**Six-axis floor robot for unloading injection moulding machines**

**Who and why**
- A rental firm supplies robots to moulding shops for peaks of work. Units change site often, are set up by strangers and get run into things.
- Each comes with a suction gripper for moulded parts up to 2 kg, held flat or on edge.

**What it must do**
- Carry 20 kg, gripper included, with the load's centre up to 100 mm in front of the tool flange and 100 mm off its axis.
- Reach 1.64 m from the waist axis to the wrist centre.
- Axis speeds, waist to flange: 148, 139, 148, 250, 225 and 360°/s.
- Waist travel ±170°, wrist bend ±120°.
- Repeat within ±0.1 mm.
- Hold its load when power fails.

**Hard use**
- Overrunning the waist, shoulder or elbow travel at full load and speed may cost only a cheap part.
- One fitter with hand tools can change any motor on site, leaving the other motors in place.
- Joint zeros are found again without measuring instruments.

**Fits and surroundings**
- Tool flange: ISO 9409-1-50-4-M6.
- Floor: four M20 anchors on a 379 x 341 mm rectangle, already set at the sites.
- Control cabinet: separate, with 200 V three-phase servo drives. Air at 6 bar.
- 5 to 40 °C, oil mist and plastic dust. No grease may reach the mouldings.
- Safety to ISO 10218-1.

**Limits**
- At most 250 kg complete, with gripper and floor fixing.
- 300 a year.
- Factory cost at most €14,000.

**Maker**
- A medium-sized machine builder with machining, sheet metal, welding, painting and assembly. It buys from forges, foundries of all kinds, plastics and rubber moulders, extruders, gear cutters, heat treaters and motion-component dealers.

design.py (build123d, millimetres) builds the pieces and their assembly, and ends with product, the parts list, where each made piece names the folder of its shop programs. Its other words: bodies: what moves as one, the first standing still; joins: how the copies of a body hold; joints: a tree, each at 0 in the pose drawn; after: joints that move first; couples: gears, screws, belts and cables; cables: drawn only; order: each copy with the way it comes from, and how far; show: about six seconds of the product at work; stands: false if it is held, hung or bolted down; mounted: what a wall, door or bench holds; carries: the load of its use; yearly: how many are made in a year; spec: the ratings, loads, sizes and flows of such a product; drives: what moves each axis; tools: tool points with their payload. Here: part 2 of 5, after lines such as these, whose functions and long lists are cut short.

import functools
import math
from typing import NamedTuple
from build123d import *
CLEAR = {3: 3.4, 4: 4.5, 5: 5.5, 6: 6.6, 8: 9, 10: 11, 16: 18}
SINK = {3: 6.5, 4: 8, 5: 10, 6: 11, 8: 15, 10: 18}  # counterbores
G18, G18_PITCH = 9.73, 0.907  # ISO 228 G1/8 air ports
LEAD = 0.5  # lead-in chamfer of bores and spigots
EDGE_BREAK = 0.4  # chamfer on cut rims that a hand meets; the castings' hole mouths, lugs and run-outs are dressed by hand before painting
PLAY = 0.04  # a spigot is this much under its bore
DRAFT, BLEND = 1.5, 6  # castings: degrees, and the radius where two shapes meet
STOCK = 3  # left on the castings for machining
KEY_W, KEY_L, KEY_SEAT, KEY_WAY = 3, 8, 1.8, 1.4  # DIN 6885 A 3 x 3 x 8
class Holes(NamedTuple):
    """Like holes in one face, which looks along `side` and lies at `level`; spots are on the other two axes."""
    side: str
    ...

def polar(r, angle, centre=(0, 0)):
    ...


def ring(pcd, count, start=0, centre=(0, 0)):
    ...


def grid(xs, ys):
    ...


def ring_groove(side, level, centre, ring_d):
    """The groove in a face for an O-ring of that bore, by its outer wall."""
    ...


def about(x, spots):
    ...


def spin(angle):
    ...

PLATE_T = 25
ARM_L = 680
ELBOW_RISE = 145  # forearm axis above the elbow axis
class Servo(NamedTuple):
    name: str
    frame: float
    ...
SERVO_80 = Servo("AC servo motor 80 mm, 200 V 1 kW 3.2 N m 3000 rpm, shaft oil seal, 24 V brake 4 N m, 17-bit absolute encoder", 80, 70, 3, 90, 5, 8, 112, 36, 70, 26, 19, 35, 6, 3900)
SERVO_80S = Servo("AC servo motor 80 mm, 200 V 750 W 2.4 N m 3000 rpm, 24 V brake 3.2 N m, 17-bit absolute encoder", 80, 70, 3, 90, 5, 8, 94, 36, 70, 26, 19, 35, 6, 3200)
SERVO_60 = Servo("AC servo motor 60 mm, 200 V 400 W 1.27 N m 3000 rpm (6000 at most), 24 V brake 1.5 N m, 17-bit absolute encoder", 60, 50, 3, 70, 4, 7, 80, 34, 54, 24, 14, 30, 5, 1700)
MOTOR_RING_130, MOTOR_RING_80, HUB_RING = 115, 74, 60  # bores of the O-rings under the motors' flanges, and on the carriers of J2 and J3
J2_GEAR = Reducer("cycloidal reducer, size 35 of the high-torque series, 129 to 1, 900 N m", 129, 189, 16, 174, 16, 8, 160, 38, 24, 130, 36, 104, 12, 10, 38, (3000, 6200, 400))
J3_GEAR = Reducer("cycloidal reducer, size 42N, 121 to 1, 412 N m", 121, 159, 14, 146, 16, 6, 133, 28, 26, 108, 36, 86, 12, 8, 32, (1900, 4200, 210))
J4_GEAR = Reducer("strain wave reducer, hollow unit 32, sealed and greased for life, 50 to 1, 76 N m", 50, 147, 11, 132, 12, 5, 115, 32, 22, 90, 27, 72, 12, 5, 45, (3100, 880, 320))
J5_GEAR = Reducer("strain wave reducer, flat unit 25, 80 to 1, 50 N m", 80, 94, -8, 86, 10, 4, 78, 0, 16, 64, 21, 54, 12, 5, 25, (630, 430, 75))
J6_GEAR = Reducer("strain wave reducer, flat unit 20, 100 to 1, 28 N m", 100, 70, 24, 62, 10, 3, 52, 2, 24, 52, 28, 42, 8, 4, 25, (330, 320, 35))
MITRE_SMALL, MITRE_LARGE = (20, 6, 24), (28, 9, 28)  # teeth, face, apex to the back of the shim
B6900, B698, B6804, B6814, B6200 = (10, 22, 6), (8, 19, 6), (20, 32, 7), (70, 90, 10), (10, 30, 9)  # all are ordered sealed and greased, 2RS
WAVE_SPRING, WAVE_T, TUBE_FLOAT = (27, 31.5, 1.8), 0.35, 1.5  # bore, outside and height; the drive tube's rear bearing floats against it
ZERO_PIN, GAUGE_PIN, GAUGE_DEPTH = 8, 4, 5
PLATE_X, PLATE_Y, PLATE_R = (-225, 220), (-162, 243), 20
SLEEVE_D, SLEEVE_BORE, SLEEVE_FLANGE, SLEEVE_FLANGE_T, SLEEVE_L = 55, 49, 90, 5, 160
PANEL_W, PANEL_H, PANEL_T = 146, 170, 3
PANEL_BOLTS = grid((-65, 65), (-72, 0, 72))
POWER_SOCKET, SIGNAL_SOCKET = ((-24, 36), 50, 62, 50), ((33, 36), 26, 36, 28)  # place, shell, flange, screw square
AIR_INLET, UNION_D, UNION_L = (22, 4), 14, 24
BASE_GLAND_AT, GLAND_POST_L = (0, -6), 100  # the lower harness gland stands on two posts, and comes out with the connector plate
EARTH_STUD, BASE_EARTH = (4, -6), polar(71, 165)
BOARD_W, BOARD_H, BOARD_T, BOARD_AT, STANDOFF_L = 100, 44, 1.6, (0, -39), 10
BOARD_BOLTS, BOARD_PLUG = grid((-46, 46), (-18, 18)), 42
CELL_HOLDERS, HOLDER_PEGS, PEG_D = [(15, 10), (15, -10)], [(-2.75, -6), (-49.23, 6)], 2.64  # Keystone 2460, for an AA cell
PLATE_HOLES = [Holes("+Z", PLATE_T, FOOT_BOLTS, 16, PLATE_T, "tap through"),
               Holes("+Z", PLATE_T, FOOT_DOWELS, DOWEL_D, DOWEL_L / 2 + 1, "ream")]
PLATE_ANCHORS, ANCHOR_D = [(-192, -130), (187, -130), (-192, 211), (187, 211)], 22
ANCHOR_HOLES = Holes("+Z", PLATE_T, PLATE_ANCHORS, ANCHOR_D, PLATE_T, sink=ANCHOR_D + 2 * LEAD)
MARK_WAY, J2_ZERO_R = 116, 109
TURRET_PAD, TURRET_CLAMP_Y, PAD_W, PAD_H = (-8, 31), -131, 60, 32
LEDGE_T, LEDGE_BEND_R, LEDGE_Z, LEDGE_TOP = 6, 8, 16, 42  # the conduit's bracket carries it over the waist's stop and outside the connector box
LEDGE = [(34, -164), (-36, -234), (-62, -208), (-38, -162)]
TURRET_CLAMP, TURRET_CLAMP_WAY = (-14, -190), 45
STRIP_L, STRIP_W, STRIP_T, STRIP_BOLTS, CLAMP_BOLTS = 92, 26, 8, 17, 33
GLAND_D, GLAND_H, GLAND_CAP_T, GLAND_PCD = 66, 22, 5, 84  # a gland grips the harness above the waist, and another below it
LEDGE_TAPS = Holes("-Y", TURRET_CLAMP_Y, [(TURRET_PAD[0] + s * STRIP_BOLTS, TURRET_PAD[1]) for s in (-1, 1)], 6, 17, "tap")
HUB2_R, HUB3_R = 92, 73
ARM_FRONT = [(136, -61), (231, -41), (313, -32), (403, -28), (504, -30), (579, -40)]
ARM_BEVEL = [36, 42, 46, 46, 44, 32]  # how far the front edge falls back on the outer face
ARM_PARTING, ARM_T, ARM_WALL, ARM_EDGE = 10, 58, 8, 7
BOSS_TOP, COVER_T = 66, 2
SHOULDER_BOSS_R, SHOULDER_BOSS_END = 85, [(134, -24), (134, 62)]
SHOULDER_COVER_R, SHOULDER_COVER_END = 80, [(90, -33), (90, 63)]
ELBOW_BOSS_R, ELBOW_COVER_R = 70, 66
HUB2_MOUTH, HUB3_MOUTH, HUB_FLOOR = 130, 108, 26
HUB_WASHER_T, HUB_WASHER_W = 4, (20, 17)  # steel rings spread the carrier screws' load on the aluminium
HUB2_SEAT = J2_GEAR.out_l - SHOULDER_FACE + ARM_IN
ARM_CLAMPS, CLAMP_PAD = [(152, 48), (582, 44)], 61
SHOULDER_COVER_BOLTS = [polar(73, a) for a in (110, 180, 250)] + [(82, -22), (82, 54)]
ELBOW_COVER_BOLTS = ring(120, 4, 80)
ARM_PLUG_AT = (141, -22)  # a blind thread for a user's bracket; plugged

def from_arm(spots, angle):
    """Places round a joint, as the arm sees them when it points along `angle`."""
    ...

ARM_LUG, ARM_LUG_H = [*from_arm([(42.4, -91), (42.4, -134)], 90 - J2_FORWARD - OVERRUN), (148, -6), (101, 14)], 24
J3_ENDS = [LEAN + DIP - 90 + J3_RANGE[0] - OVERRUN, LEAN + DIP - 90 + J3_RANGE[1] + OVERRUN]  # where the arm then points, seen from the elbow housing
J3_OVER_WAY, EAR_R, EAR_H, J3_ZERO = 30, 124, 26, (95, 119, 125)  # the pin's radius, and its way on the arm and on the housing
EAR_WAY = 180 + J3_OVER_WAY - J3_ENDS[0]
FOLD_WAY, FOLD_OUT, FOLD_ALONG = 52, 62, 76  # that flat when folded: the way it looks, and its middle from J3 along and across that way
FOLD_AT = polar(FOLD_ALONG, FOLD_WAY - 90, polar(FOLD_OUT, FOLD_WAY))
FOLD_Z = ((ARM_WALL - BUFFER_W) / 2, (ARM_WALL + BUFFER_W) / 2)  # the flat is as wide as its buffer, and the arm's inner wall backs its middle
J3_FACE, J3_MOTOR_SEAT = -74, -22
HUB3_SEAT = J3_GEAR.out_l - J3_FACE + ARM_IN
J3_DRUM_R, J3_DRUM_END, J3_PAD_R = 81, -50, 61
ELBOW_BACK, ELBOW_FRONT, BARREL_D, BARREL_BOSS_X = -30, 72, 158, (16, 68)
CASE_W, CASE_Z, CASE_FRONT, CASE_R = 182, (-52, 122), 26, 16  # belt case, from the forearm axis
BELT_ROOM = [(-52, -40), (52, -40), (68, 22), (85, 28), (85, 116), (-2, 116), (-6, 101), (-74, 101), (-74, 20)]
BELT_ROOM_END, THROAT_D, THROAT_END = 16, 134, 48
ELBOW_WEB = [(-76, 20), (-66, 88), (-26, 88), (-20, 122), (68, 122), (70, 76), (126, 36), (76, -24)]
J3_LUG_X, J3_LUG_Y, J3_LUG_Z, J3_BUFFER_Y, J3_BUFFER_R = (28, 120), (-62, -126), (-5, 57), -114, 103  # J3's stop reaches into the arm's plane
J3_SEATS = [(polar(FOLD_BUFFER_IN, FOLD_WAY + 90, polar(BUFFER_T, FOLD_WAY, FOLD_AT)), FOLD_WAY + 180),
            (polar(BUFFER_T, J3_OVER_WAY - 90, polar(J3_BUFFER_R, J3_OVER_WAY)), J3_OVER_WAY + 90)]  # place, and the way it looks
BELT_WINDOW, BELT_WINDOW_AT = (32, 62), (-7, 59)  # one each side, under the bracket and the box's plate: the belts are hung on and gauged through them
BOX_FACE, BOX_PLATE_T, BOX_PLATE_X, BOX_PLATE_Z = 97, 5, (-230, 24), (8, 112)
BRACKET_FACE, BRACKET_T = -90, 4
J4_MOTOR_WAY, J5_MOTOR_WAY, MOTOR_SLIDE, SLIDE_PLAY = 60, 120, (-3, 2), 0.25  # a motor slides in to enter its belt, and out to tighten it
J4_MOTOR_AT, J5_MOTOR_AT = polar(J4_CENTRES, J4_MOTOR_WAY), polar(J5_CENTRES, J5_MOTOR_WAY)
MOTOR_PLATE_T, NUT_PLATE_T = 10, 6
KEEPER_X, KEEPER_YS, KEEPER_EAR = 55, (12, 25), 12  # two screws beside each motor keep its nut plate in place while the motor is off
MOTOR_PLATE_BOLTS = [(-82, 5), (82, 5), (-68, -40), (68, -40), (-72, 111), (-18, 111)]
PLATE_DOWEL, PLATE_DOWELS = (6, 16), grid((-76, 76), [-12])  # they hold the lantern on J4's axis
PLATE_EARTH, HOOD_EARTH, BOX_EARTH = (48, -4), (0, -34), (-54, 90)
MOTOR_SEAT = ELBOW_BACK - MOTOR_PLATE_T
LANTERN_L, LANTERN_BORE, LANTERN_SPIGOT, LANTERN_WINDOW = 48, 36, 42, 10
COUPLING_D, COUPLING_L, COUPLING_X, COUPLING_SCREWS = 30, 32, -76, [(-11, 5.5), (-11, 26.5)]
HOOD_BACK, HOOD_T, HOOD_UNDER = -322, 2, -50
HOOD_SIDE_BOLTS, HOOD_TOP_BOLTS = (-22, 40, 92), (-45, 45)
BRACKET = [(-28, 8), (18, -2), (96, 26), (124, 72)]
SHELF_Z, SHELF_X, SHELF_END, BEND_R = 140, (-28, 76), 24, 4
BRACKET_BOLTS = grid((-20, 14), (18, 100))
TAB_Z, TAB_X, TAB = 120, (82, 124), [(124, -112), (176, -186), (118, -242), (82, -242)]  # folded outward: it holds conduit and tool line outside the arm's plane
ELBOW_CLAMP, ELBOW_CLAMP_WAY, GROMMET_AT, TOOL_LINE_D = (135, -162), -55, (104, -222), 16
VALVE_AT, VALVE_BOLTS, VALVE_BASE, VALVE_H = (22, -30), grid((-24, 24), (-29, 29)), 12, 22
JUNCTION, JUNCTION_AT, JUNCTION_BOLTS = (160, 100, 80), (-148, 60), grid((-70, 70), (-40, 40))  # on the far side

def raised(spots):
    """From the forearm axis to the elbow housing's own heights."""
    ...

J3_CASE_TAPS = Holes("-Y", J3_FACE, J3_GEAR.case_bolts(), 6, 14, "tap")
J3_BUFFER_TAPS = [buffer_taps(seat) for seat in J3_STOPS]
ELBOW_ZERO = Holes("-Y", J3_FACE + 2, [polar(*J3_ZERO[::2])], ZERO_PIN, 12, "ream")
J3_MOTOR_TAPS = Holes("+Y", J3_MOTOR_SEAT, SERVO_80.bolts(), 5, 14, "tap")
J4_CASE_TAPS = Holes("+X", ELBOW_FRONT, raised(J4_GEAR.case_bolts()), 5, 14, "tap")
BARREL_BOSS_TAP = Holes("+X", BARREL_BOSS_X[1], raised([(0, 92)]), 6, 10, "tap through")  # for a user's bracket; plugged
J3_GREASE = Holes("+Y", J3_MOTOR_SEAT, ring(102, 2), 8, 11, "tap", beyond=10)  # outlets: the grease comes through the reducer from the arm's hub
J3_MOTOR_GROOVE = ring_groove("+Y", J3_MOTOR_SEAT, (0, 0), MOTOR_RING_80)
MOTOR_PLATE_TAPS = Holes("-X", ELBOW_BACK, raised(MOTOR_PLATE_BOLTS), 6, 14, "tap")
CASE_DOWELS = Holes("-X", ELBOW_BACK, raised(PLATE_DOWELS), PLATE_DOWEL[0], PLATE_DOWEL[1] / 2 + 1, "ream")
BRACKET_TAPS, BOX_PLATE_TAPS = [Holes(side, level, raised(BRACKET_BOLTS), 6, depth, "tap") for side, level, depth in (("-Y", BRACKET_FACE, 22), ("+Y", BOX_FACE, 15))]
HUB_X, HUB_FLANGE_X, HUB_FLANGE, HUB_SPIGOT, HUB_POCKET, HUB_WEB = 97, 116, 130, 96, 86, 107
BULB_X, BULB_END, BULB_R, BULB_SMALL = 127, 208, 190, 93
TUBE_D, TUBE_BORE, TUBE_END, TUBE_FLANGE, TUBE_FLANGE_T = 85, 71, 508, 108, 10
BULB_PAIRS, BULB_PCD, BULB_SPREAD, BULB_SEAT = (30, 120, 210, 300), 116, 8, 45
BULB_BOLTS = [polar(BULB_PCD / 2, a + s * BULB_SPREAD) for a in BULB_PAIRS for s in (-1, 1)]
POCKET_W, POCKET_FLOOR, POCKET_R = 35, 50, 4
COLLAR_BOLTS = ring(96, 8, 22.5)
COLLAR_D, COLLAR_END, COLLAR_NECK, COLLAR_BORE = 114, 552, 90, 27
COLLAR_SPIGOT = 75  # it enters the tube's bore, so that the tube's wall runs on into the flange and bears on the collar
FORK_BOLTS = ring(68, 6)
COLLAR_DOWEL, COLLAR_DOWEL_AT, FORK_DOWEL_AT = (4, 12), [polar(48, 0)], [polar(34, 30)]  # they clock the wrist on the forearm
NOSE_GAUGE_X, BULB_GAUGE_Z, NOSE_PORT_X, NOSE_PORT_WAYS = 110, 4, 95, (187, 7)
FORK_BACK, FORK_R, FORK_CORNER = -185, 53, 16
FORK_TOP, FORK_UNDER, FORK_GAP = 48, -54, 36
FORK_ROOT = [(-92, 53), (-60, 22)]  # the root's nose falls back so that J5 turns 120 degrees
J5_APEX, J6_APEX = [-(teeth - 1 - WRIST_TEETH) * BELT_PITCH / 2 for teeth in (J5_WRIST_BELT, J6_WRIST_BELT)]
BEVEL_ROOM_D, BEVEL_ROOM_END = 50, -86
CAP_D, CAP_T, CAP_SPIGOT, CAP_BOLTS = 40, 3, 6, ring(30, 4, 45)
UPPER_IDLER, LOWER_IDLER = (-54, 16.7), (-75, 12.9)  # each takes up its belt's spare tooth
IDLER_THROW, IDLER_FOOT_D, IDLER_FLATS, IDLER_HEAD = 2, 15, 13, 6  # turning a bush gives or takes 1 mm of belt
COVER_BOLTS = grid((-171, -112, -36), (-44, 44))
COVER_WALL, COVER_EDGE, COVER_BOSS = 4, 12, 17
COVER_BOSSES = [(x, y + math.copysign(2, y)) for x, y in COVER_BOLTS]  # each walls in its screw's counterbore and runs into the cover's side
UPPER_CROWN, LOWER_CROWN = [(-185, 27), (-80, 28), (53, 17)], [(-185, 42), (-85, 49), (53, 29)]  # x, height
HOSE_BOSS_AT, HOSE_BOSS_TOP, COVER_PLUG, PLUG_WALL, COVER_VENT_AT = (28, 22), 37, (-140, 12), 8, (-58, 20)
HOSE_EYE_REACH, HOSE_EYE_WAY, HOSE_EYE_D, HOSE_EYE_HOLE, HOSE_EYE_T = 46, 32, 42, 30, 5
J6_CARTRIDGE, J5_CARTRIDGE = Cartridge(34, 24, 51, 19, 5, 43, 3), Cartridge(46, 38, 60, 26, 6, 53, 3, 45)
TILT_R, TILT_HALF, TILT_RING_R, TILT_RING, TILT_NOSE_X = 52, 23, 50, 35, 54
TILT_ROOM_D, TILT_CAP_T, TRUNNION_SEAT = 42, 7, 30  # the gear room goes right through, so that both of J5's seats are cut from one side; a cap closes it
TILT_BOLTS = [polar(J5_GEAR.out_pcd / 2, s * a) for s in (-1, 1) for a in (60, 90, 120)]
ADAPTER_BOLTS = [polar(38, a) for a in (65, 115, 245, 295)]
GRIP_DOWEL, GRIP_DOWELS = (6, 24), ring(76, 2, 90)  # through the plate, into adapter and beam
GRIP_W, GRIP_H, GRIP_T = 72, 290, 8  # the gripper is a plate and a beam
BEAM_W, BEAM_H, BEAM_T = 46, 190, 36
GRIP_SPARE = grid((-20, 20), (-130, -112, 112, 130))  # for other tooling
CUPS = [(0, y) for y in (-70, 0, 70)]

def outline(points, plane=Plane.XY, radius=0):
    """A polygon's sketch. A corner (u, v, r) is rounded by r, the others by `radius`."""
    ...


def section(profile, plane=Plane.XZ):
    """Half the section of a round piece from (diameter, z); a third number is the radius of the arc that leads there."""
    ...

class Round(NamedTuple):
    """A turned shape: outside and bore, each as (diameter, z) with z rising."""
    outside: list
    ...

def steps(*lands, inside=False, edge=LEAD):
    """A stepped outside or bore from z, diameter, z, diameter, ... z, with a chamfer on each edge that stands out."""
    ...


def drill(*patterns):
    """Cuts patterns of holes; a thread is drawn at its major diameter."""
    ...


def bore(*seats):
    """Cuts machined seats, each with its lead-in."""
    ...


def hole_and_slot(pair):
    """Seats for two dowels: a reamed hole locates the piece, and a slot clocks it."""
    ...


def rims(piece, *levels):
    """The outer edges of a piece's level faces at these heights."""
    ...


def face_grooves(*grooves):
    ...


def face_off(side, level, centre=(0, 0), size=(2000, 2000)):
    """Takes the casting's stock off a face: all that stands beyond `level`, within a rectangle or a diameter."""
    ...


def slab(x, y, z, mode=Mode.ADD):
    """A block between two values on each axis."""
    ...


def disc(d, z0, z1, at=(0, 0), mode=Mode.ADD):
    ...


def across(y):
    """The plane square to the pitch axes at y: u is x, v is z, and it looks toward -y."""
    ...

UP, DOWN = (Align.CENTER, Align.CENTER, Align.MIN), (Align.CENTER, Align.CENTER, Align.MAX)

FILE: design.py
def arm_outline(z, inset=0, bevel=0):
    """The lower arm seen along its axes, at height z: two hubs, a straight back and a hollow front that `bevel` draws in."""
    r2, r3, slant = HUB2_R - inset, HUB3_R - inset, math.degrees(math.acos((HUB2_R - HUB3_R) / ARM_L))
    start, end = 256 - 22 * bevel, 236 + 22 * bevel
    front = [(x, y + inset + bevel * back) for (x, y), back in zip(ARM_FRONT, ARM_BEVEL)]
    with BuildSketch(Plane.XY.offset(z)) as sketch:
        with BuildLine():
            CenterArc((0, 0), r2, slant, start + 30 + 30 * bevel - slant)
            Spline(polar(r2, start + 30 + 30 * bevel), *front, polar(r3, end - 34 * bevel, (ARM_L, 0)), tangents=(polar(1, start + 120 + 30 * bevel), polar(1, end - 34 * bevel + 90)))
            CenterArc((ARM_L, 0), r3, end - 34 * bevel, 360 + slant - end + 34 * bevel)
            Line(polar(r3, slant, (ARM_L, 0)), polar(r2, slant))
        make_face()
    return sketch.sketch


def teardrop(radius, end, plane):
    """A circle drawn out by two tangents to a straight end."""
    touch = [math.degrees(math.atan2(y, x) + way * math.acos(radius / math.hypot(x, y))) for (x, y), way in zip(end, (-1, 1))]
    with BuildSketch(plane) as sketch:
        with BuildLine():
            CenterArc((0, 0), radius, touch[1], 360 + touch[0] - touch[1])
            Polyline(polar(radius, touch[0]), *end, polar(radius, touch[1]))
        make_face()
        fillet(sketch.vertices().sort_by(Axis.X)[-2:], 6)
    return sketch.sketch


@functools.cache
def arm_body():
    with BuildPart() as body:
        loft([arm_outline(ARM_PARTING), arm_outline(ARM_T, 3, 1)])
        fillet(body.faces().sort_by(Axis.Z)[-1].edges(), ARM_EDGE)
        loft([arm_outline(0, 2.5), arm_outline(ARM_PARTING)])
        extrude(teardrop(SHOULDER_BOSS_R + 2, SHOULDER_BOSS_END, Plane.XY.offset(25)), BOSS_TOP + STOCK - 25, taper=3)
        fillet(body.edges(Select.NEW), BLEND)
        with Locations((ARM_L, 0, 25)):
            Cone(ELBOW_BOSS_R + 0.5, ELBOW_BOSS_R - 2, BOSS_TOP + STOCK - 25, align=UP)
        fillet(body.edges(Select.NEW), BLEND)
        with BuildSketch(Plane.XY.offset(ARM_T - 6)):
            with Locations(*ARM_CLAMPS):
                RectangleRounded(STRIP_W + 4, 2 * STRIP_BOLTS + 18, 6)
        extrude(amount=CLAMP_PAD + STOCK - ARM_T + 6, taper=5)
        fillet(body.edges(Select.NEW), 2.5)
        with Locations((*ARM_PLUG_AT, 30)):
            Cone(10.5, 8, BOSS_TOP + STOCK - 30, align=UP)
        extrude(outline(ARM_LUG, Plane.XY.offset(1), 4), ARM_LUG_H + 1, dir=(0, 0, -1), taper=DRAFT)
        ear = [polar(HUB3_R - 8, EAR_WAY, (ARM_L, 0)), polar(EAR_R, EAR_WAY, (ARM_L, 0)), polar(EAR_R, EAR_WAY + 9, (ARM_L, 0)), (ARM_L - 105, HUB3_R - 3)]
        flat = [polar(along, FOLD_WAY - 90, polar(out, FOLD_WAY, FOLD_AT)) for along, out in ((-24, -12), (24, -12), (24, 0), (-24, 0))]
        for corners, (low, high) in ((ear, (0.5, EAR_H)), (about(ARM_L, from_arm(flat, J3_ENDS[1] - 180)), FOLD_Z)):
            for way, height in ((1, high - ARM_PARTING), (-1, ARM_PARTING - low)):
                extrude(outline(corners, Plane.XY.offset(ARM_PARTING), 3), height, dir=(0, 0, way), taper=DRAFT)
    return body.part


@functools.cache
def arm_room():
    with BuildPart() as room:
        loft([arm_outline(ARM_WALL, ARM_WALL + 1, 0.02), arm_outline(ARM_T - ARM_WALL - 2, ARM_WALL + 4, 0.9)])
        for x, hub, mouth in ((0, HUB2_R, HUB2_MOUTH), (ARM_L, HUB3_R, HUB3_MOUTH)):
            with Locations((x, 0, 0)):  # floor that the reducer's screws pass through
                Cone(hub + 4, hub - 6, HUB_FLOOR + 2, align=UP, mode=Mode.SUBTRACT)
            disc(mouth, HUB_FLOOR + 2, BOSS_TOP + STOCK, (x, 0))
        with Locations((118, -22, 0)):  # the wall is thicker behind the stop's lug
            Cone(48, 36, 17, align=UP, mode=Mode.SUBTRACT)
    return room.part


ARM_SEATS = [Holes("-Z", 0, [(0, 0)], J2_GEAR.out_d + PLAY, HUB2_SEAT), Holes("-Z", 0, [(ARM_L, 0)], J3_GEAR.out_d + PLAY, HUB3_SEAT)]
HUB2_BOLTS = Holes("+Z", HUB_FLOOR, J2_GEAR.out_bolts(), CLEAR[10], HUB_FLOOR - HUB2_SEAT)
HUB3_BOLTS = Holes("+Z", HUB_FLOOR, J3_GEAR.out_bolts((ARM_L, 0)), CLEAR[8], HUB_FLOOR - HUB3_SEAT)
ARM_COVER_TAPS = Holes("+Z", BOSS_TOP, SHOULDER_COVER_BOLTS + [(x + ARM_L, y) for x, y in ELBOW_COVER_BOLTS], 4, 9, "tap")
ARM_STRIP_TAPS = Holes("+Z", CLAMP_PAD, [(x, y + s * STRIP_BOLTS) for x, y in ARM_CLAMPS for s in (-1, 1)], 6, 13, "tap through")
ARM_PORT = Holes("+Z", BOSS_TOP, [ARM_PLUG_AT], 6, 9, "tap")
# Grease inlets of J2 and J3, under the covers: from each carrier's open middle it passes the gears to the motor's side
HUB_PORTS = [Holes("+Z", HUB_FLOOR, seat.spots, 8, HUB_FLOOR - seat.depth, "tap through") for seat in ARM_SEATS]
HUB_GROOVES = [ring_groove("-Z", seat.depth, seat.spots[0], HUB_RING) for seat in ARM_SEATS]
ARM_ZEROS = [Holes("-Z", -ARM_LUG_H, [(J2_ZERO_R, 0)], ZERO_PIN, 12, "ream"), Holes("-Z", 0.5, [polar(*J3_ZERO[:2], (ARM_L, 0))], ZERO_PIN, EAR_H, "ream through")]


def make_lower_arm():
    with BuildPart() as arm:
        add(arm_body())
        add(arm_room(), mode=Mode.SUBTRACT)
        face_off("+Z", BOSS_TOP)
        for x, y in ARM_CLAMPS:
            face_off("+Z", CLAMP_PAD, (x, y), (STRIP_W + 6, STRIP_L + 20))
        for x, mouth in ((0, HUB2_MOUTH), (ARM_L, HUB3_MOUTH)):
            disc(mouth - 4, HUB_FLOOR, HUB_FLOOR + 5, (x, 0), Mode.SUBTRACT)  # seat of the screw heads
        chamfer(rims(arm, BOSS_TOP), EDGE_BREAK)
        bore(*ARM_SEATS)
        face_grooves(*HUB_GROOVES)
        drill(HUB2_BOLTS, HUB3_BOLTS, ARM_COVER_TAPS, ARM_STRIP_TAPS, ARM_PORT, *HUB_PORTS, *ARM_ZEROS)
    return arm.part


FOREARM_AXIS = Axis((0, 0, ELBOW_RISE), (1, 0, 0))


@functools.cache
def elbow_body():
    with BuildPart() as body:
        with BuildSketch(Plane.YZ):  # belt case
            with Locations((0, ELBOW_RISE + sum(CASE_Z) / 2)):
                case = RectangleRounded(CASE_W + 2, CASE_Z[1] - CASE_Z[0] + 2, CASE_R + 1)
        extrude(amount=CASE_FRONT, taper=DRAFT)
        fillet(body.edges().group_by(Axis.X)[-1], 7)
        extrude(body.faces().sort_by(Axis.X)[0], STOCK - ELBOW_BACK, taper=DRAFT)
        r = BARREL_D / 2
        barrel = [(ELBOW_BACK - STOCK, 0), (ELBOW_BACK - STOCK, r + 1), (0, r + 2), (ELBOW_FRONT + STOCK, r), (ELBOW_FRONT + STOCK, 0)]
        revolve(outline(barrel, Plane(FOREARM_AXIS.position)), FOREARM_AXIS)
        fillet(body.edges(Select.NEW), BLEND)
        with BuildPart() as boss:  # boss on the barrel
            with BuildSketch(Plane.YZ.offset(BARREL_BOSS_X[0])):
                with Locations((0, ELBOW_RISE + 90)):
                    RectangleRounded(56, 54, 10)
            extrude(amount=BARREL_BOSS_X[1] - BARREL_BOSS_X[0], taper=2)
            fillet(boss.edges().group_by(Axis.X)[-1], 5)
        fillet(body.edges(Select.NEW), 4)
        drum = [(0, J3_FACE), (J3_DRUM_R, J3_FACE), (J3_DRUM_R, J3_DRUM_END, 12), (J3_PAD_R, J3_MOTOR_SEAT), (0, J3_MOTOR_SEAT)]
        revolve(outline(drum), Axis.Y)
        with BuildPart():  # web from the drum to the barrel, drawn out to the stop's lug
            extrude(outline(ELBOW_WEB, across(0), 6), 6 - J3_FACE)
            extrude(outline([(-80, J3_FACE + 2.6), (0, J3_FACE + 1), (130, J3_FACE + 3.5), (130, -48), (0, -28), (-80, -44)]), 200, both=True, mode=Mode.INTERSECT)
        with BuildSketch(Plane.YZ.offset(J3_LUG_X[0])):
            with Locations((sum(J3_LUG_Y) / 2, sum(J3_LUG_Z) / 2)):
                RectangleRounded(J3_LUG_Y[0] - J3_LUG_Y[1], J3_LUG_Z[1] - J3_LUG_Z[0], 4)
        extrude(amount=J3_LUG_X[1] - J3_LUG_X[0], taper=1.1)
        for x in (ELBOW_BACK + 2, CASE_FRONT - 4):  # pad of the box's plate
            with BuildSketch(Plane.YZ):
                with Locations((BOX_FACE + STOCK, ELBOW_RISE + BELT_WINDOW_AT[1])):
                    RectangleRounded(12, 100, 2, align=(Align.MAX, Align.CENTER))
            extrude(amount=abs(x), dir=(x, 0, 0), taper=DRAFT)
    return body.part


@functools.cache
def elbow_room():
    with BuildPart() as room:
        extrude(outline(raised(BELT_ROOM), Plane.YZ.offset(ELBOW_BACK - STOCK), 5), BELT_ROOM_END - ELBOW_BACK + STOCK)
        fillet(room.faces().sort_by(Axis.X)[-1].edges(), 3)
        with BuildSketch(Plane.YZ.offset(BELT_ROOM_END - 4)):  # the boss is hollow
            with Locations((0, ELBOW_RISE + 88)):
                RectangleRounded(38, 26, 8)
        extrude(amount=46, taper=2)
        back, pilot = ELBOW_BACK + 10, J4_GEAR.pilot / 2 - STOCK
        throat = [(back, 0), (back, THROAT_D / 2, 6), (THROAT_END - 10, THROAT_D / 2, 10), (THROAT_END, pilot), (ELBOW_FRONT + STOCK, pilot), (ELBOW_FRONT + STOCK, 0)]
        revolve(outline(throat, Plane(FOREARM_AXIS.position)), FOREARM_AXIS)
        seat, pilot, shaft = J3_FACE + J3_GEAR.pilot_l - 1, J3_GEAR.pilot / 2 - STOCK, SERVO_80.pilot / 2 - STOCK
        revolve(outline([(0, J3_FACE), (pilot, J3_FACE), (pilot, seat, 3), (shaft, seat), (shaft, J3_MOTOR_SEAT), (0, J3_MOTOR_SEAT)]), Axis.Y)
    return room.part


ELBOW_SEATS = {
    "J3 case": Holes("-Y", J3_FACE, [(0, 0)], J3_GEAR.pilot + PLAY, J3_GEAR.pilot_l + 2),
    "J3 motor": Holes("+Y", J3_MOTOR_SEAT, [(0, 0)], SERVO_80.pilot + PLAY, 24),
    "J4 case": Holes("+X", ELBOW_FRONT, [(0, ELBOW_RISE)], J4_GEAR.pilot + PLAY, J4_GEAR.pilot_l + 2)}


def make_elbow_housing():
    with BuildPart() as elbow:
        add(elbow_body())
        add(elbow_room(), mode=Mode.SUBTRACT)
        face_off("-X", ELBOW_BACK, (0, ELBOW_RISE + 36), (220, 182))
        face_off("+X", ELBOW_FRONT, (0, ELBOW_RISE), BARREL_D + 4)
        face_off("-Y", BRACKET_FACE, (0, ELBOW_RISE + 36), (220, 182))
        face_off("+Y", BOX_FACE)
        with BuildSketch(across(J3_FACE)):  # the lug is milled clear of reducer and hub
            Circle(J3_DRUM_R + 1.5)
        extrude(amount=60, mode=Mode.SUBTRACT)
        for at, angle in J3_SEATS:
            with BuildSketch(across(J3_FACE)):  # seat of a buffer
                with Locations(Pos(*at) * spin(angle)):
                    Rectangle(40, 80, align=(Align.MIN, Align.CENTER))
            extrude(amount=60, mode=Mode.SUBTRACT)
        for y, depth in ((BRACKET_FACE, 26), (BOX_FACE, -16)):
            with BuildSketch(across(y)):
                with Locations(*raised([BELT_WINDOW_AT])):
                    RectangleRounded(*BELT_WINDOW, 6)
            extrude(amount=-depth, mode=Mode.SUBTRACT)
        bore(*ELBOW_SEATS.values())
        face_grooves(J3_MOTOR_GROOVE)
        drill(J3_CASE_TAPS, *J3_BUFFER_TAPS, ELBOW_ZERO, J3_MOTOR_TAPS, J3_GREASE, J4_CASE_TAPS, BARREL_BOSS_TAP, MOTOR_PLATE_TAPS, CASE_DOWELS, BRACKET_TAPS, BOX_PLATE_TAPS)
    return elbow.part


TUBE_L = TUBE_END - BULB_X  # the forearm's own z starts at its seat on the hub
FOREARM_SKIN = [(BARREL_D, -2), (BARREL_D, 8), (BULB_SMALL, BULB_END - BULB_X - 4, -BULB_R), (BULB_SMALL, BULB_END - BULB_X), (TUBE_D, BULB_END - BULB_X + 12, 24),
                (TUBE_D, TUBE_L - TUBE_FLANGE_T - 3), (TUBE_FLANGE, TUBE_L - TUBE_FLANGE_T - 2), (TUBE_FLANGE, TUBE_L)]
FOREARM_CORE = [(HUB_SPIGOT - 6, -2), (HUB_SPIGOT - 6, 40), (TUBE_BORE, 80), (TUBE_BORE, TUBE_L)]
FOREARM_BOLTS = Holes("-Z", 0, BULB_BOLTS, CLEAR[6], BULB_SEAT + 2)
FOREARM_END_BOLTS = Holes("+Z", TUBE_L, COLLAR_BOLTS, CLEAR[5], TUBE_FLANGE_T + 1)
FOREARM_DOWEL = Holes("+Z", TUBE_L, COLLAR_DOWEL_AT, COLLAR_DOWEL[0], TUBE_FLANGE_T, "ream through")
FOREARM_GAUGE = Holes("+Y", BARREL_D / 2, [(0, BULB_GAUGE_Z)], GAUGE_PIN, GAUGE_DEPTH, "ream")
FOREARM_SEATS = [Holes("-Z", -2, [(0, 0)], HUB_FLANGE + 2, 2), Holes("-Z", 0, [(0, 0)], HUB_SPIGOT + PLAY, 6), Holes("+Z", TUBE_L, [(0, 0)], COLLAR_SPIGOT + PLAY, 6)]


def make_forearm():
    with BuildPart() as forearm:
        Round(FOREARM_SKIN, FOREARM_CORE).revolve()
        disc(TUBE_FLANGE + 10, TUBE_L - TUBE_FLANGE_T - 8, TUBE_L - TUBE_FLANGE_T, mode=Mode.SUBTRACT)  # seat of the collar's screws
        Round([(TUBE_D, TUBE_L - 30), (TUBE_D, TUBE_L - 1)], [(TUBE_BORE, TUBE_L - 30), (TUBE_BORE, TUBE_L - 1)]).revolve()
        chamfer(rims(forearm, FOREARM_SKIN[0][1], TUBE_L - TUBE_FLANGE_T, TUBE_L), EDGE_BREAK)
        for angle in BULB_PAIRS:  # a pocket for each pair of screws
            with BuildSketch(Plane(polar(POCKET_FLOOR, angle), x_dir=polar(1, angle + 90), z_dir=polar(1, angle))):
                with Locations((0, BULB_SEAT)):
                    RectangleRounded(POCKET_W, 40, POCKET_R, align=(Align.CENTER, Align.MIN))
            extrude(amount=30, mode=Mode.SUBTRACT)
        bore(*FOREARM_SEATS)
        drill(FOREARM_BOLTS, FOREARM_END_BOLTS, FOREARM_DOWEL, FOREARM_GAUGE)
    return forearm.part


def fork_outline(z, inset=0, back=FORK_BACK):
    """Fork and covers seen along J5."""
    r = FORK_R - inset
    with BuildSketch(Plane.XY.offset(z)) as sketch:
        with BuildLine():
            CenterArc((0, 0), r, -90, 180)
            Polyline((0, r), (back + inset, r), (back + inset, -r), (0, -r))
        make_face()
        fillet(sketch.vertices().group_by(Axis.X)[0], FORK_CORNER - inset)
    return sketch.sketch


@functools.cache
def fork_body():
    with BuildPart() as body:
        for height in (FORK_TOP + STOCK, FORK_UNDER - STOCK):
            loft([fork_outline(0, -1.2, FORK_BACK - 2), fork_outline(height, 0.05, FORK_BACK - 2)])
    return body.part


@functools.cache
def fork_gap():
    """The room between the fork's arms."""
    (x0, y0), (x1, y1) = FORK_ROOT
    side = [(x0 - 10, y0 + 10), (x1 + 2, y1 - 2, 8)]
    with BuildPart() as gap:
        extrude(outline([(70, y0 + 10), *side, *[(x, -y, *r) for x, y, *r in side[::-1]], (70, -y0 - 10)]), FORK_GAP + 0.5, both=True)
    return gap.part


FORK_NOSE = FORK_ROOT[1][0]

FORK_SEATS = {
    "collar": Holes("-X", FORK_BACK, [(0, 0)], BEVEL_ROOM_D + PLAY, BEVEL_ROOM_END - FORK_BACK),
    "shaft bearing": Holes("+X", FORK_NOSE, [(0, 0)], B698[1], CAP_SPIGOT + B698[2]),
    "J6 flange": Holes("+Z", FORK_TOP, [(J6_APEX, 0)], J6_CARTRIDGE.flange + 1, J6_CARTRIDGE.flange_t),
    "J6 cartridge": Holes("+Z", FORK_TOP - J6_CARTRIDGE.flange_t, [(J6_APEX, 0)], J6_CARTRIDGE.body + PLAY, 32),
    "trunnion bearing": Holes("+Z", FORK_TOP, [(0, 0)], B6814[1], FORK_TOP - FORK_GAP),
    "J5 cartridge": Holes("-Z", FORK_UNDER, [(J5_APEX, 0)], J5_CARTRIDGE.body + PLAY, 48),
    "J5 case": Holes("-Z", FORK_UNDER, [(0, 0)], J5_GEAR.pilot + PLAY, -FORK_UNDER - FORK_GAP)}


def idler_screw(idler):
    return [(idler[0] + IDLER_THROW, idler[1])]


FORK_TAPS = {
    "collar": Holes("-X", FORK_BACK, FORK_BOLTS, 6, 12.5, "tap"),
    "cap": Holes("+X", FORK_NOSE, CAP_BOLTS, 3, 8, "tap"),
    "J6 cartridge": Holes("+Z", FORK_TOP - J6_CARTRIDGE.flange_t, about(J6_APEX, J6_CARTRIDGE.bolts), 3, 8, "tap"),
    "upper cover": Holes("+Z", FORK_TOP, COVER_BOLTS, 4, 7, "tap"),
    "upper idler": Holes("+Z", FORK_TOP, idler_screw(UPPER_IDLER), 4, FORK_TOP - FORK_GAP, "tap through"),
    "J5 cartridge": Holes("-Z", FORK_UNDER, about(J5_APEX, J5_CARTRIDGE.bolts), 3, 8, "tap"),
    "J5 case": Holes("-Z", FORK_UNDER, J5_GEAR.case_bolts(), 4, 10, "tap"),
    "lower cover": Holes("-Z", FORK_UNDER, COVER_BOLTS, 4, 10, "tap"),
    "lower idler": Holes("-Z", FORK_UNDER, idler_screw(LOWER_IDLER), 4, 10, "tap")}
FORK_THROAT = Holes("-X", BEVEL_ROOM_END, [(0, 0)], 15, FORK_NOSE - BEVEL_ROOM_END)
FORK_GREASE = Holes("+Y", FORK_R + 1.2, [(-122, 0), (-160, 0)], 8, 13, "tap", sink=SINK[8], sink_depth=2, beyond=15)  # in and out, spot-faced for the plugs' sealing rings
FORK_DOWEL = Holes("-X", FORK_BACK, FORK_DOWEL_AT, COLLAR_DOWEL[0], COLLAR_DOWEL[1] / 2 + 1, "ream")
FORK_GAUGE = Holes("+Y", FORK_R + 0.4, [(0, (FORK_TOP + FORK_GAP) / 2)], GAUGE_PIN, GAUGE_DEPTH, "ream")


def make_wrist_fork():
    with BuildPart() as fork:
        add(fork_body())
        add(fork_gap(), mode=Mode.SUBTRACT)
        face_off("+Z", FORK_TOP)
        face_off("-Z", FORK_UNDER)
        face_off("-X", FORK_BACK)
        face_off("+X", FORK_NOSE, size=CAP_D + 2)
        bore(*FORK_SEATS.values())
        drill(FORK_THROAT, *FORK_TAPS.values(), FORK_GREASE, FORK_DOWEL, FORK_GAUGE)
    return fork.part


def cover_body(crown, wall=0):
    """A wrist cover's outside, or with `wall` its room; its rim lies on z = 0."""
    with BuildPart() as body:
        loft([fork_outline(-STOCK, wall - 0.1), fork_outline(60, wall + 2)])
        with BuildSketch(Plane.XZ):
            with BuildLine():
                top = ThreePointArc(*[(x + 2 * (k - 1), z - wall) for k, (x, z) in enumerate(crown)])
                Polyline(top @ 1, top @ 1 + (0, 80), top @ 0 + (0, 80), top @ 0)
            make_face()
        extrude(amount=FORK_R + 5, both=True, mode=Mode.SUBTRACT)
        fillet(body.faces().sort_by(Axis.Z)[-1].edges(), COVER_EDGE - wall)
        if crown == LOWER_CROWN and not wall:  # boss of the hose's eye
            with Locations((*HOSE_BOSS_AT, 25)):
                Cone(9.5, 8, HOSE_BOSS_TOP + 2 - 25, align=UP)
    return body.part


def cover_room(crown):
    with BuildPart() as room:
        add(cover_body(crown, COVER_WALL))
        with Locations(*[(*spot, -STOCK) for spot in COVER_BOSSES]):
            Cone(COVER_BOSS / 2, COVER_BOSS / 2 + 1.5, 60, align=UP, mode=Mode.SUBTRACT)
        if crown == LOWER_CROWN:
            with Locations((*HOSE_BOSS_AT, HOSE_BOSS_TOP - 12)):
                Cone(7, 9, 30, align=UP, mode=Mode.SUBTRACT)
            with Locations(across(FORK_R - PLUG_WALL).location * Pos(*COVER_PLUG)):
                Cone(9, 7, PLUG_WALL, align=DOWN, mode=Mode.SUBTRACT)
    return room.part


def cover_bolts(top, seat):
    return Holes("+Z", top, COVER_BOLTS, CLEAR[4], top, sink=SINK[4], sink_depth=top - seat)


UPPER_COVER_BOLTS, LOWER_COVER_BOLTS = cover_bolts(30, 14), cover_bolts(50, 27)
HOSE_EYE_TAP = Holes("+Z", HOSE_BOSS_TOP + 2, [HOSE_BOSS_AT], 6, 14, "tap through", 18, 2)
SIGHT_HOLE = Holes("+Y", FORK_R - 0.3, [COVER_PLUG], 8, PLUG_WALL, "tap through")  # for a look at the belt
COVER_VENT = Holes("+Y", FORK_R - 0.3, [COVER_VENT_AT], 4, COVER_WALL + 1)
COVER_RELIEF = Holes("-Z", 0, [(0, 0)], J5_GEAR.flange + 5, 2 - J5_GEAR.flange_t)  # milled round the reducer's flange


def wrist_cover(crown, *holes):
    with BuildPart() as cover:
        add(cover_body(crown))
        add(cover_room(crown), mode=Mode.SUBTRACT)
        face_off("-Z", 0)
        drill(*holes)
    return cover.part


def make_upper_wrist_cover():
    return wrist_cover(UPPER_CROWN, UPPER_COVER_BOLTS)


def make_lower_wrist_cover():
    return wrist_cover(LOWER_CROWN, LOWER_COVER_BOLTS, HOSE_EYE_TAP, SIGHT_HOLE, COVER_VENT, COVER_RELIEF)


@functools.cache
def tilt_body():
    with BuildPart() as body:
        half = [(TILT_R - 0.7, TILT_HALF), (TILT_RING_R, TILT_HALF + 1), (TILT_RING_R - 0.5, TILT_RING + STOCK), (0, TILT_RING + STOCK)]
        revolve(outline([*[(r, -z) for r, z in half[::-1]], (TILT_R, 0), *half], Plane.XZ), Axis.Z)
        with Locations(Plane.YZ.offset(20).location):
            Cylinder(J6_GEAR.flange / 2 - 0.2, TILT_NOSE_X - 20, align=UP)
    return body.part


TILT_SEATS = {
    "trunnion": Holes("+Z", TILT_RING, [(0, 0)], B6814[0] + PLAY, TILT_RING - TRUNNION_SEAT),
    "gear room": Holes("+Z", TRUNNION_SEAT, [(0, 0)], TILT_ROOM_D, TRUNNION_SEAT + TILT_RING),
    "sealing cap": Holes("-Z", 2 - TILT_RING, [(0, 0)], TILT_ROOM_D, TILT_CAP_T),
    "J5 output": Holes("-Z", -TILT_RING, [(0, 0)], J5_GEAR.out_d + PLAY, 2),
    "J6 case": Holes("+X", TILT_NOSE_X, [(0, 0)], J6_GEAR.pilot + PLAY, TILT_NOSE_X - MITRE_SMALL[2] - J6_CARTRIDGE.flange_z),
    "J6 cartridge": Holes("+X", MITRE_SMALL[2] + J6_CARTRIDGE.flange_z, [(0, 0)], J6_CARTRIDGE.body + PLAY, 36)}
TILT_HOLES = {
    "J5 output": Holes("+Z", TRUNNION_SEAT, TILT_BOLTS, CLEAR[5], TRUNNION_SEAT + TILT_RING - 2),
    "J6 case": Holes("+X", TILT_NOSE_X, J6_GEAR.case_bolts(), 3, 11, "tap"),
    "J6 cartridge": Holes("+X", MITRE_SMALL[2] + J6_CARTRIDGE.flange_z, J6_CARTRIDGE.bolts, 3, 8, "tap")}
TILT_PORTS = [Holes("+X", TILT_R, [(0, 0)], 6, 8, "tap", beyond=23, frame=spin(angle)) for angle in (150, 210)]  # its gears' grease, in and out
TILT_GAUGES = [Holes("+Y", level, [spot], GAUGE_PIN, GAUGE_DEPTH, "ream") for level, spot in ((TILT_RING_R, (0, 29)), (J6_GEAR.flange / 2 - 0.2, (47, 0)))]  # J5 and J6


def make_tilting_body():
    with BuildPart() as tilt:
        add(tilt_body())
        face_off("+Z", TILT_RING)
        face_off("-Z", -TILT_RING)
        bore(*TILT_SEATS.values())
        drill(*TILT_HOLES.values(), *TILT_PORTS, *TILT_GAUGES)
    return tilt.part


# ================================================================ plates and sheet


def pierce(spots, d):
    with Locations(*spots):
        Circle(d / 2, mode=Mode.SUBTRACT)


def plate(flat, thickness, *holes):
    """A laser-cut flat with the holes that are drilled in it afterwards."""
    with BuildPart() as piece:
        extrude(flat, thickness)
        drill(*holes)
    return piece.part


def mounting_plate_flat():
    with BuildSketch() as flat:
        add(outline([(PLATE_X[i], PLATE_Y[j]) for i, j in ((0, 0), (1, 0), (1, 1), (0, 1))], radius=PLATE_R))
        pierce(PLATE_ANCHORS, ANCHOR_D)
    return flat.sketch


def make_mounting_plate():
    with BuildPart() as piece:
        extrude(mounting_plate_flat(), PLATE_T)
        chamfer(rims(piece, 0, PLATE_T), EDGE_BREAK)
        drill(*PLATE_HOLES, ANCHOR_HOLES)
    return piece.part


def socket_bolts(socket):
    return ring(socket[3] * math.sqrt(2), 4, 45, socket[0])


BOARD_POSTS = [(x + BOARD_AT[0], y + BOARD_AT[1]) for x, y in BOARD_BOLTS]
SOCKET_TAPS = Holes("+Z", PANEL_T, socket_bolts(POWER_SOCKET) + socket_bolts(SIGNAL_SOCKET), 3, PANEL_T, "tap through")


def connector_plate_flat():
    with BuildSketch() as flat:
        RectangleRounded(PANEL_W, PANEL_H, 6)
        pierce([*PANEL_BOLTS, EARTH_STUD, *ring(GLAND_PCD, 2, 0, BASE_GLAND_AT)], CLEAR[5])
        pierce([AIR_INLET], UNION_D + 0.5)
        pierce(BOARD_POSTS, CLEAR[3])
        for at, shell, *_ in (POWER_SOCKET, SIGNAL_SOCKET):
            pierce([at], shell + 0.6)
    return flat.sketch


def make_connector_plate():
    return plate(connector_plate_flat(), PANEL_T, SOCKET_TAPS)


def make_battery_board():
    with BuildPart() as board:
        with BuildSketch():
            Rectangle(BOARD_W, BOARD_H)
            pierce(BOARD_BOLTS, 3.2)
            pierce([(x + u, y + v) for x, y in CELL_HOLDERS for u, v in HOLDER_PEGS], PEG_D)
        extrude(amount=BOARD_T)
    return board.part


def hub_washer_flat(gear, width):
    with BuildSketch() as flat:
        Circle((gear.out_pcd + width) / 2)
        pierce([(0, 0)], gear.out_pcd - width)
        pierce(gear.out_bolts(), CLEAR[gear.out_screw])
    return flat.sketch


def make_j2_washer_ring():
    return plate(hub_washer_flat(J2_GEAR, HUB_WASHER_W[0]), HUB_WASHER_T)


def make_j3_washer_ring():
    return plate(hub_washer_flat(J3_GEAR, HUB_WASHER_W[1]), HUB_WASHER_T)


def shoulder_cover_flat():
    with BuildSketch() as flat:
        add(teardrop(SHOULDER_COVER_R, SHOULDER_COVER_END, Plane.XY))
        pierce(SHOULDER_COVER_BOLTS, CLEAR[4])
    return flat.sketch


def make_shoulder_cover():
    return plate(shoulder_cover_flat(), COVER_T)


def elbow_cover_flat():
    with BuildSketch() as flat:
        Circle(ELBOW_COVER_R)
        pierce(ELBOW_COVER_BOLTS, CLEAR[4])
    return flat.sketch


def make_elbow_cover():
    return plate(elbow_cover_flat(), COVER_T)


STRIP_SINKS = Holes("+Z", STRIP_T, grid((-STRIP_BOLTS, STRIP_BOLTS), [0]), CLEAR[6], STRIP_T, sink=13.5)
STRIP_TAPS = Holes("+Z", STRIP_T, grid((-CLAMP_BOLTS, CLAMP_BOLTS), [0]), 6, STRIP_T, "tap through")


def clamp_strip_flat():
    with BuildSketch() as flat:
        RectangleRounded(STRIP_L, STRIP_W, 3)
    return flat.sketch


def make_clamp_strip():
    return plate(clamp_strip_flat(), STRIP_T, STRIP_SINKS, STRIP_TAPS)


class Slide(NamedTuple):
    """A motor that slides on the motor plate, with the side and the bore of its nut plate."""
    servo: Servo
    at: tuple
    way: float
    side: float
    bore: float

    @property
    def keepers(self):
        return grid([math.copysign(KEEPER_X, self.at[0])], KEEPER_YS)

    @property
    def screw_slots(self):
        return [(self.servo.bolts(self.at), self.servo.screw + 1), (self.keepers, 5)]

    def ends(self, spot):
        return [polar(r, self.way, spot) for r in MOTOR_SLIDE]


SLIDES = J4_SLIDE, J5_SLIDE = Slide(SERVO_80S, J4_MOTOR_AT, J4_MOTOR_WAY, 76, 60), Slide(SERVO_60, J5_MOTOR_AT, J5_MOTOR_WAY, 60, 47)


def nut_plate_flat(slide):
    """Lies as on the motor plate; the motor's pulley passes through it."""
    with BuildSketch() as flat:
        with Locations(slide.at):
            RectangleRounded(slide.side, slide.side, 6)
        with Locations(slide.keepers[1]):
            SlotCenterToCenter(2 * (KEEPER_YS[1] - KEEPER_YS[0]), KEEPER_EAR, rotation=90)
        pierce([slide.at], slide.bore)
    return flat.sketch


def nut_plate_taps(slide):
    return [Holes("+Z", NUT_PLATE_T, spots, d, NUT_PLATE_T, "tap through") for spots, d in ((slide.servo.bolts(slide.at), slide.servo.screw), (slide.keepers, 4))]


def make_j4_nut_plate():
    return plate(nut_plate_flat(J4_SLIDE), NUT_PLATE_T, *nut_plate_taps(J4_SLIDE))


def make_j5_nut_plate():
    return plate(nut_plate_flat(J5_SLIDE), NUT_PLATE_T, *nut_plate_taps(J5_SLIDE))


def folded(path, thickness, plane, radius=BEND_R):
    """The section of a bent sheet whose inside follows `path` clockwise."""
    ways = [(Vector(b) - Vector(a)).normalized() for a, b in zip(path, path[1:])]
    lefts = [Vector(-w.Y, w.X) * thickness for w in ways]
    outer = [Vector(p) + shift for p, shift in zip(path, [lefts[0], *(a + b for a, b in zip(lefts, lefts[1:])), lefts[-1]])]
    last = len(path) - 1
    return outline([*[(*p, radius * (0 < k < last)) for k, p in enumerate(path)],
                    *[(p.X, p.Y, (radius + thickness) * (0 < k < last)) for k, p in enumerate(outer)][::-1]], plane)


HOOD_FRONT, HOOD_HALF, HOOD_TOP, HOOD_X = ELBOW_BACK - 0.5, CASE_W / 2, CASE_Z[1], ELBOW_BACK - MOTOR_PLATE_T / 2
HOOD_VENTS = [(x, z) for x in range(-280, -199, 20) for z in (40,)]  # far side
HOOD_VENT = (70, 6)
HOOD_BOLTS = [Holes(side, level, [(HOOD_X, v) for v in spots], CLEAR[4], HOOD_T) for side, level, spots in (
    ("-Y", -HOOD_HALF - HOOD_T, HOOD_SIDE_BOLTS), ("+Y", HOOD_HALF + HOOD_T, HOOD_SIDE_BOLTS), ("+Z", HOOD_TOP + HOOD_T, HOOD_TOP_BOLTS))]
HOOD_STUD = Holes("-X", HOOD_BACK - HOOD_T, [HOOD_EARTH], CLEAR[5], HOOD_T)


def make_motor_hood():
    with BuildPart() as hood:
        start = HOOD_BACK + BEND_R
        shell = [(-HOOD_HALF, HOOD_UNDER), (-HOOD_HALF, HOOD_TOP), (HOOD_HALF, HOOD_TOP), (HOOD_HALF, HOOD_UNDER)]
        extrude(folded(shell, HOOD_T, Plane.YZ.offset(start)), HOOD_FRONT - start, dir=(1, 0, 0))
        flap = [(HOOD_BACK, HOOD_UNDER), (HOOD_BACK, HOOD_TOP), (start + 10, HOOD_TOP)]
        extrude(folded(flap, HOOD_T, Plane.XZ), HOOD_HALF - BEND_R, both=True)
        with BuildSketch(across(HOOD_HALF + HOOD_T)):
            with Locations(*HOOD_VENTS):
                SlotOverall(*HOOD_VENT, rotation=90)
        extrude(amount=HOOD_T, mode=Mode.SUBTRACT)
        drill(*HOOD_BOLTS, HOOD_STUD)
    return hood.part


BRACKET_OUT = BRACKET_FACE - BRACKET_T
BRACKET_HOLES = Holes("-Y", BRACKET_OUT, BRACKET_BOLTS, CLEAR[6], BRACKET_T)
BRACKET_CLAMP_HOLES = Holes("-Z", TAB_Z, ring(2 * CLAMP_BOLTS, 2, ELBOW_CLAMP_WAY, ELBOW_CLAMP), CLEAR[6], BRACKET_T)
GROMMET_HOLE = Holes("-Z", TAB_Z, [GROMMET_AT], TOOL_LINE_D + 4, BRACKET_T)
VALVE_TAPS = Holes("+Z", SHELF_Z + BRACKET_T, [(x + VALVE_AT[0], y + VALVE_AT[1]) for x, y in VALVE_BOLTS], 4, BRACKET_T, "tap through")


def bracket_leg(top, tab):
    """The upright leg's corners, with the shelf's neck up to `top` and the corners of the tab."""
    notch = TAB_Z - 14
    return [*[(*p, 6) for p in BRACKET], *tab, (TAB_X[0], notch), (SHELF_X[1], notch), (SHELF_X[1], top), (SHELF_X[0], top)]


def make_elbow_bracket():
    with BuildPart() as bracket:
        neck, root = TAB_Z - BEND_R, BRACKET_OUT - BEND_R
        extrude(outline(bracket_leg(SHELF_Z - BEND_R, [(x, neck) for x in TAB_X[::-1]]), across(BRACKET_FACE)), BRACKET_T, dir=(0, -1, 0))
        shelf = [(BRACKET_FACE, SHELF_Z - 20), (BRACKET_FACE, SHELF_Z), (SHELF_END, SHELF_Z)]
        extrude(folded(shelf, BRACKET_T, Plane.YZ.offset(SHELF_X[0])), SHELF_X[1] - SHELF_X[0], dir=(1, 0, 0))
        fold = [(root - 2, TAB_Z), (BRACKET_OUT, TAB_Z), (BRACKET_OUT, neck - 2)]
        extrude(folded(fold, BRACKET_T, Plane.YZ.offset(TAB_X[0])), TAB_X[1] - TAB_X[0], dir=(1, 0, 0))
        extrude(outline([(TAB_X[1], root), *[(*p, 6) for p in TAB], (TAB_X[0], root)], Plane.XY.offset(TAB_Z)), BRACKET_T, dir=(0, 0, 1))
        drill(BRACKET_HOLES, BRACKET_CLAMP_HOLES, GROMMET_HOLE, VALVE_TAPS)
    return bracket.part


BOX_BOLTS = [(x + JUNCTION_AT[0], z + JUNCTION_AT[1]) for x, z in JUNCTION_BOLTS]
BOX_EARTH_TAP = Holes("-Z", 0, [BOX_EARTH], 5, BOX_PLATE_T, "tap through")


def box_plate_flat():
    with BuildSketch() as flat:
        add(outline([(BOX_PLATE_X[i], BOX_PLATE_Z[j]) for i, j in ((0, 0), (1, 0), (1, 1), (0, 1))], radius=6))
        pierce(BRACKET_BOLTS, CLEAR[6])
        pierce(BOX_BOLTS, CLEAR[4])
        pierce([(HOOD_X, z) for z in HOOD_SIDE_BOLTS[1:]], 10)  # the hood's screws pass through
    return flat.sketch


def make_box_plate():
    return plate(box_plate_flat(), BOX_PLATE_T, BOX_EARTH_TAP)


LEDGE_X, LEDGE_IN = (TURRET_PAD[0] - PAD_W / 2, TURRET_PAD[0] + PAD_W / 2), TURRET_CLAMP_Y - LEDGE_T
LEDGE_HOLES = Holes("-Y", LEDGE_IN, LEDGE_TAPS.spots, CLEAR[6], LEDGE_T)
LEDGE_CLAMP_TAPS = Holes("+Z", LEDGE_Z, ring(2 * CLAMP_BOLTS, 2, TURRET_CLAMP_WAY, TURRET_CLAMP), 6, LEDGE_T, "tap through")


def ledge_corners(root):
    """The level leg of the turret's bracket, with its neck in to y = `root`."""
    return [(LEDGE_X[1], root), *[(*p, 6) for p in LEDGE], (LEDGE_X[0], root)]


def make_turret_bracket():
    with BuildPart() as bracket:
        root = LEDGE_IN - LEDGE_BEND_R
        extrude(outline(ledge_corners(root), Plane.XY.offset(LEDGE_Z)), LEDGE_T, dir=(0, 0, -1))
        leg = [(LEDGE_IN, LEDGE_TOP), (LEDGE_IN, LEDGE_Z), (root - 1, LEDGE_Z)]
        extrude(folded(leg, LEDGE_T, Plane.YZ.offset(LEDGE_X[0]), LEDGE_BEND_R), PAD_W, dir=(1, 0, 0))
        drill(LEDGE_HOLES, LEDGE_CLAMP_TAPS)
    return bracket.part


def hose_eye_flat():
    with BuildSketch() as flat:
        SlotCenterPoint((HOSE_EYE_REACH / 2, 0), (0, 0), 16)
        with Locations((HOSE_EYE_REACH, 0)):
            Circle(HOSE_EYE_D / 2)
        fillet(flat.vertices().filter_by(lambda v: 10 < v.X < HOSE_EYE_REACH), 6)
        pierce([(HOSE_EYE_REACH, 0)], HOSE_EYE_HOLE)
        pierce([(0, 0)], CLEAR[6])
    return flat.sketch


def make_hose_eye():
    return plate(hose_eye_flat(), HOSE_EYE_T)


def gripper_plate_flat():
    with BuildSketch() as flat:
        RectangleRounded(GRIP_W, GRIP_H, 8)
        pierce(ADAPTER_BOLTS + GRIP_SPARE, CLEAR[6])
    return flat.sketch


GRIP_DOWEL_HOLES = Holes("+Z", GRIP_T, GRIP_DOWELS, GRIP_DOWEL[0], GRIP_T, "ream through")


def make_gripper_plate():
    with BuildPart() as piece:
        extrude(gripper_plate_flat(), GRIP_T)
        hole_and_slot(GRIP_DOWEL_HOLES)
    return piece.part


# ================================================================ milled pieces

MOTOR_PLATE_SEAT = Holes("-Z", 0, [(0, 0)], LANTERN_SPIGOT + PLAY, MOTOR_PLATE_T)
MOTOR_PLATE_DOWELS = Holes("-Z", 0, PLATE_DOWELS, PLATE_DOWEL[0], MOTOR_PLATE_T, "ream through")
MOTOR_PLATE_HOLES = [Holes("+Z", MOTOR_PLATE_T, MOTOR_PLATE_BOLTS, CLEAR[6], MOTOR_PLATE_T), Holes("+Z", MOTOR_PLATE_T, SERVO_60.bolts(), 4, MOTOR_PLATE_T, "tap through"),
                     Holes("+Z", MOTOR_PLATE_T, [PLATE_EARTH], 5, MOTOR_PLATE_T, "tap through")]
HOOD_TAPS = [Holes(side, level, [(v, MOTOR_PLATE_T / 2) for v in spots], 4, 8, "tap") for side, level, spots in (
    ("-X", -HOOD_HALF, HOOD_SIDE_BOLTS), ("+X", HOOD_HALF, HOOD_SIDE_BOLTS), ("+Y", HOOD_TOP, HOOD_TOP_BOLTS))]


def slide_slots(slide, spots, width):
    """Slots along a motor's way: a spring gauge draws it outward to tighten its belt."""
    with BuildSketch() as slots:
        with Locations(*[polar(sum(MOTOR_SLIDE) / 2, slide.way, spot) for spot in spots]):
            SlotCenterToCenter(MOTOR_SLIDE[1] - MOTOR_SLIDE[0], width, rotation=slide.way)
    return slots.sketch


def pilot_slot(slide, inset=0):
    return slide_slots(slide, [slide.at], slide.servo.pilot + SLIDE_PLAY - 2 * inset)


def motor_plate_flat(stock=0):
    with BuildSketch() as flat:
        with Locations((0, sum(CASE_Z) / 2)):
            RectangleRounded(CASE_W, CASE_Z[1] - CASE_Z[0], CASE_R)
        for slide in SLIDES:
            add(pilot_slot(slide, stock), mode=Mode.SUBTRACT)
    return flat.sketch


def make_motor_plate():
    with BuildPart() as piece:
        extrude(motor_plate_flat(), MOTOR_PLATE_T)
        chamfer([edge for mouth in piece.faces().sort_by(Axis.Z)[0].inner_wires() for edge in mouth.edges()], LEAD)
        for slide in SLIDES:
            for spots, width in slide.screw_slots:
                extrude(slide_slots(slide, spots, width), MOTOR_PLATE_T, mode=Mode.SUBTRACT)
        bore(MOTOR_PLATE_SEAT)
        drill(*MOTOR_PLATE_HOLES, *HOOD_TAPS)
        hole_and_slot(MOTOR_PLATE_DOWELS)
    return piece.part


LANTERN_SEATS = {
    "motor pilot": Holes("-Z", -LANTERN_L, [(0, 0)], SERVO_60.pilot + PLAY, 4),
    "coupling room": Holes("-Z", 4 - LANTERN_L, [(0, 0)], LANTERN_BORE, LANTERN_L - 7.5),
    "bearing seat": Holes("+Z", B6804[2], [(0, 0)], B6804[1], B6804[2] + TUBE_FLOAT)}
LANTERN_THROAT = Holes("+Z", -TUBE_FLOAT, [(0, 0)], COLLAR_BORE, 3)
LANTERN_BOLTS = Holes("-Z", -LANTERN_L, SERVO_60.bolts(), CLEAR[4], LANTERN_L)
LANTERN_ACCESS = Holes("-Y", -SERVO_60.frame / 2, [(COUPLING_SCREWS[1][0], COUPLING_X + COUPLING_SCREWS[1][1] - MOTOR_SEAT)], LANTERN_WINDOW, 24, "blind")


def make_motor_lantern():
    with BuildPart() as lantern:
        with BuildSketch():
            Rectangle(SERVO_60.frame, SERVO_60.frame)
        extrude(amount=-LANTERN_L)
        disc(LANTERN_SPIGOT, 0, B6804[2])
        bore(*LANTERN_SEATS.values())
        drill(LANTERN_THROAT, LANTERN_BOLTS, LANTERN_ACCESS)
    return lantern.part


BEAM_HOLES = Holes("+Z", BEAM_T, ADAPTER_BOLTS, CLEAR[6], BEAM_T)  # the gripper is screwed on from the front, between the cups
BEAM_DOWELS = Holes("-Z", 0, GRIP_DOWELS, GRIP_DOWEL[0], (GRIP_DOWEL[1] - GRIP_T) / 2, "ream")
CUP_PORTS, CUP_BORES = Holes("+Z", BEAM_T, CUPS, G18, 8.5, "tap"), Holes("+Z", BEAM_T, CUPS, 5, BEAM_T / 2, "blind")
GALLERY = [Holes(side, way * BEAM_H / 2, [(0, BEAM_T / 2)], G18, 9, "tap", beyond=BEAM_H / 2 - 11) for side, way in (("+Y", 1), ("-Y", -1))]


def make_vacuum_beam():
    with BuildPart() as beam:
        with BuildSketch():
            Rectangle(BEAM_W, BEAM_H)
        extrude(amount=BEAM_T)
        drill(BEAM_HOLES, BEAM_DOWELS, CUP_PORTS, CUP_BORES, *GALLERY)
    return beam.part


# ================================================================ turned pieces


def turned(shape, *holes):
    with BuildPart() as piece:
        shape.revolve()
        drill(*holes)
    return piece.part


def key_seats(*seats, width=KEY_W, length=KEY_L, depth=KEY_SEAT):
    """Seats for parallel keys on the +x side of a shaft, each (shaft diameter, middle)."""
    for d, z in seats:
        with BuildSketch(Plane.YZ.offset(d / 2 - depth)) as seat:
            with Locations((0, z)):
                SlotOverall(length, width, rotation=90)
        extrude(seat.sketch, width, mode=Mode.SUBTRACT)


def clip_groove(clip, z):
    groove, width, edge = clip
    revolve(section([(groove, z), (edge, z), (edge, z + width), (groove, z + width)]), Axis.Z, mode=Mode.SUBTRACT)


def keyway(bore_d, width, depth, zs):
    slab((0, bore_d / 2 + depth), (-width / 2, width / 2), zs, Mode.SUBTRACT)


SLEEVE = Round(steps(-SLEEVE_FLANGE_T, SLEEVE_FLANGE, 0, SLEEVE_D, SLEEVE_L, edge=1), steps(-SLEEVE_FLANGE_T, SLEEVE_BORE, SLEEVE_L, inside=True, edge=1))
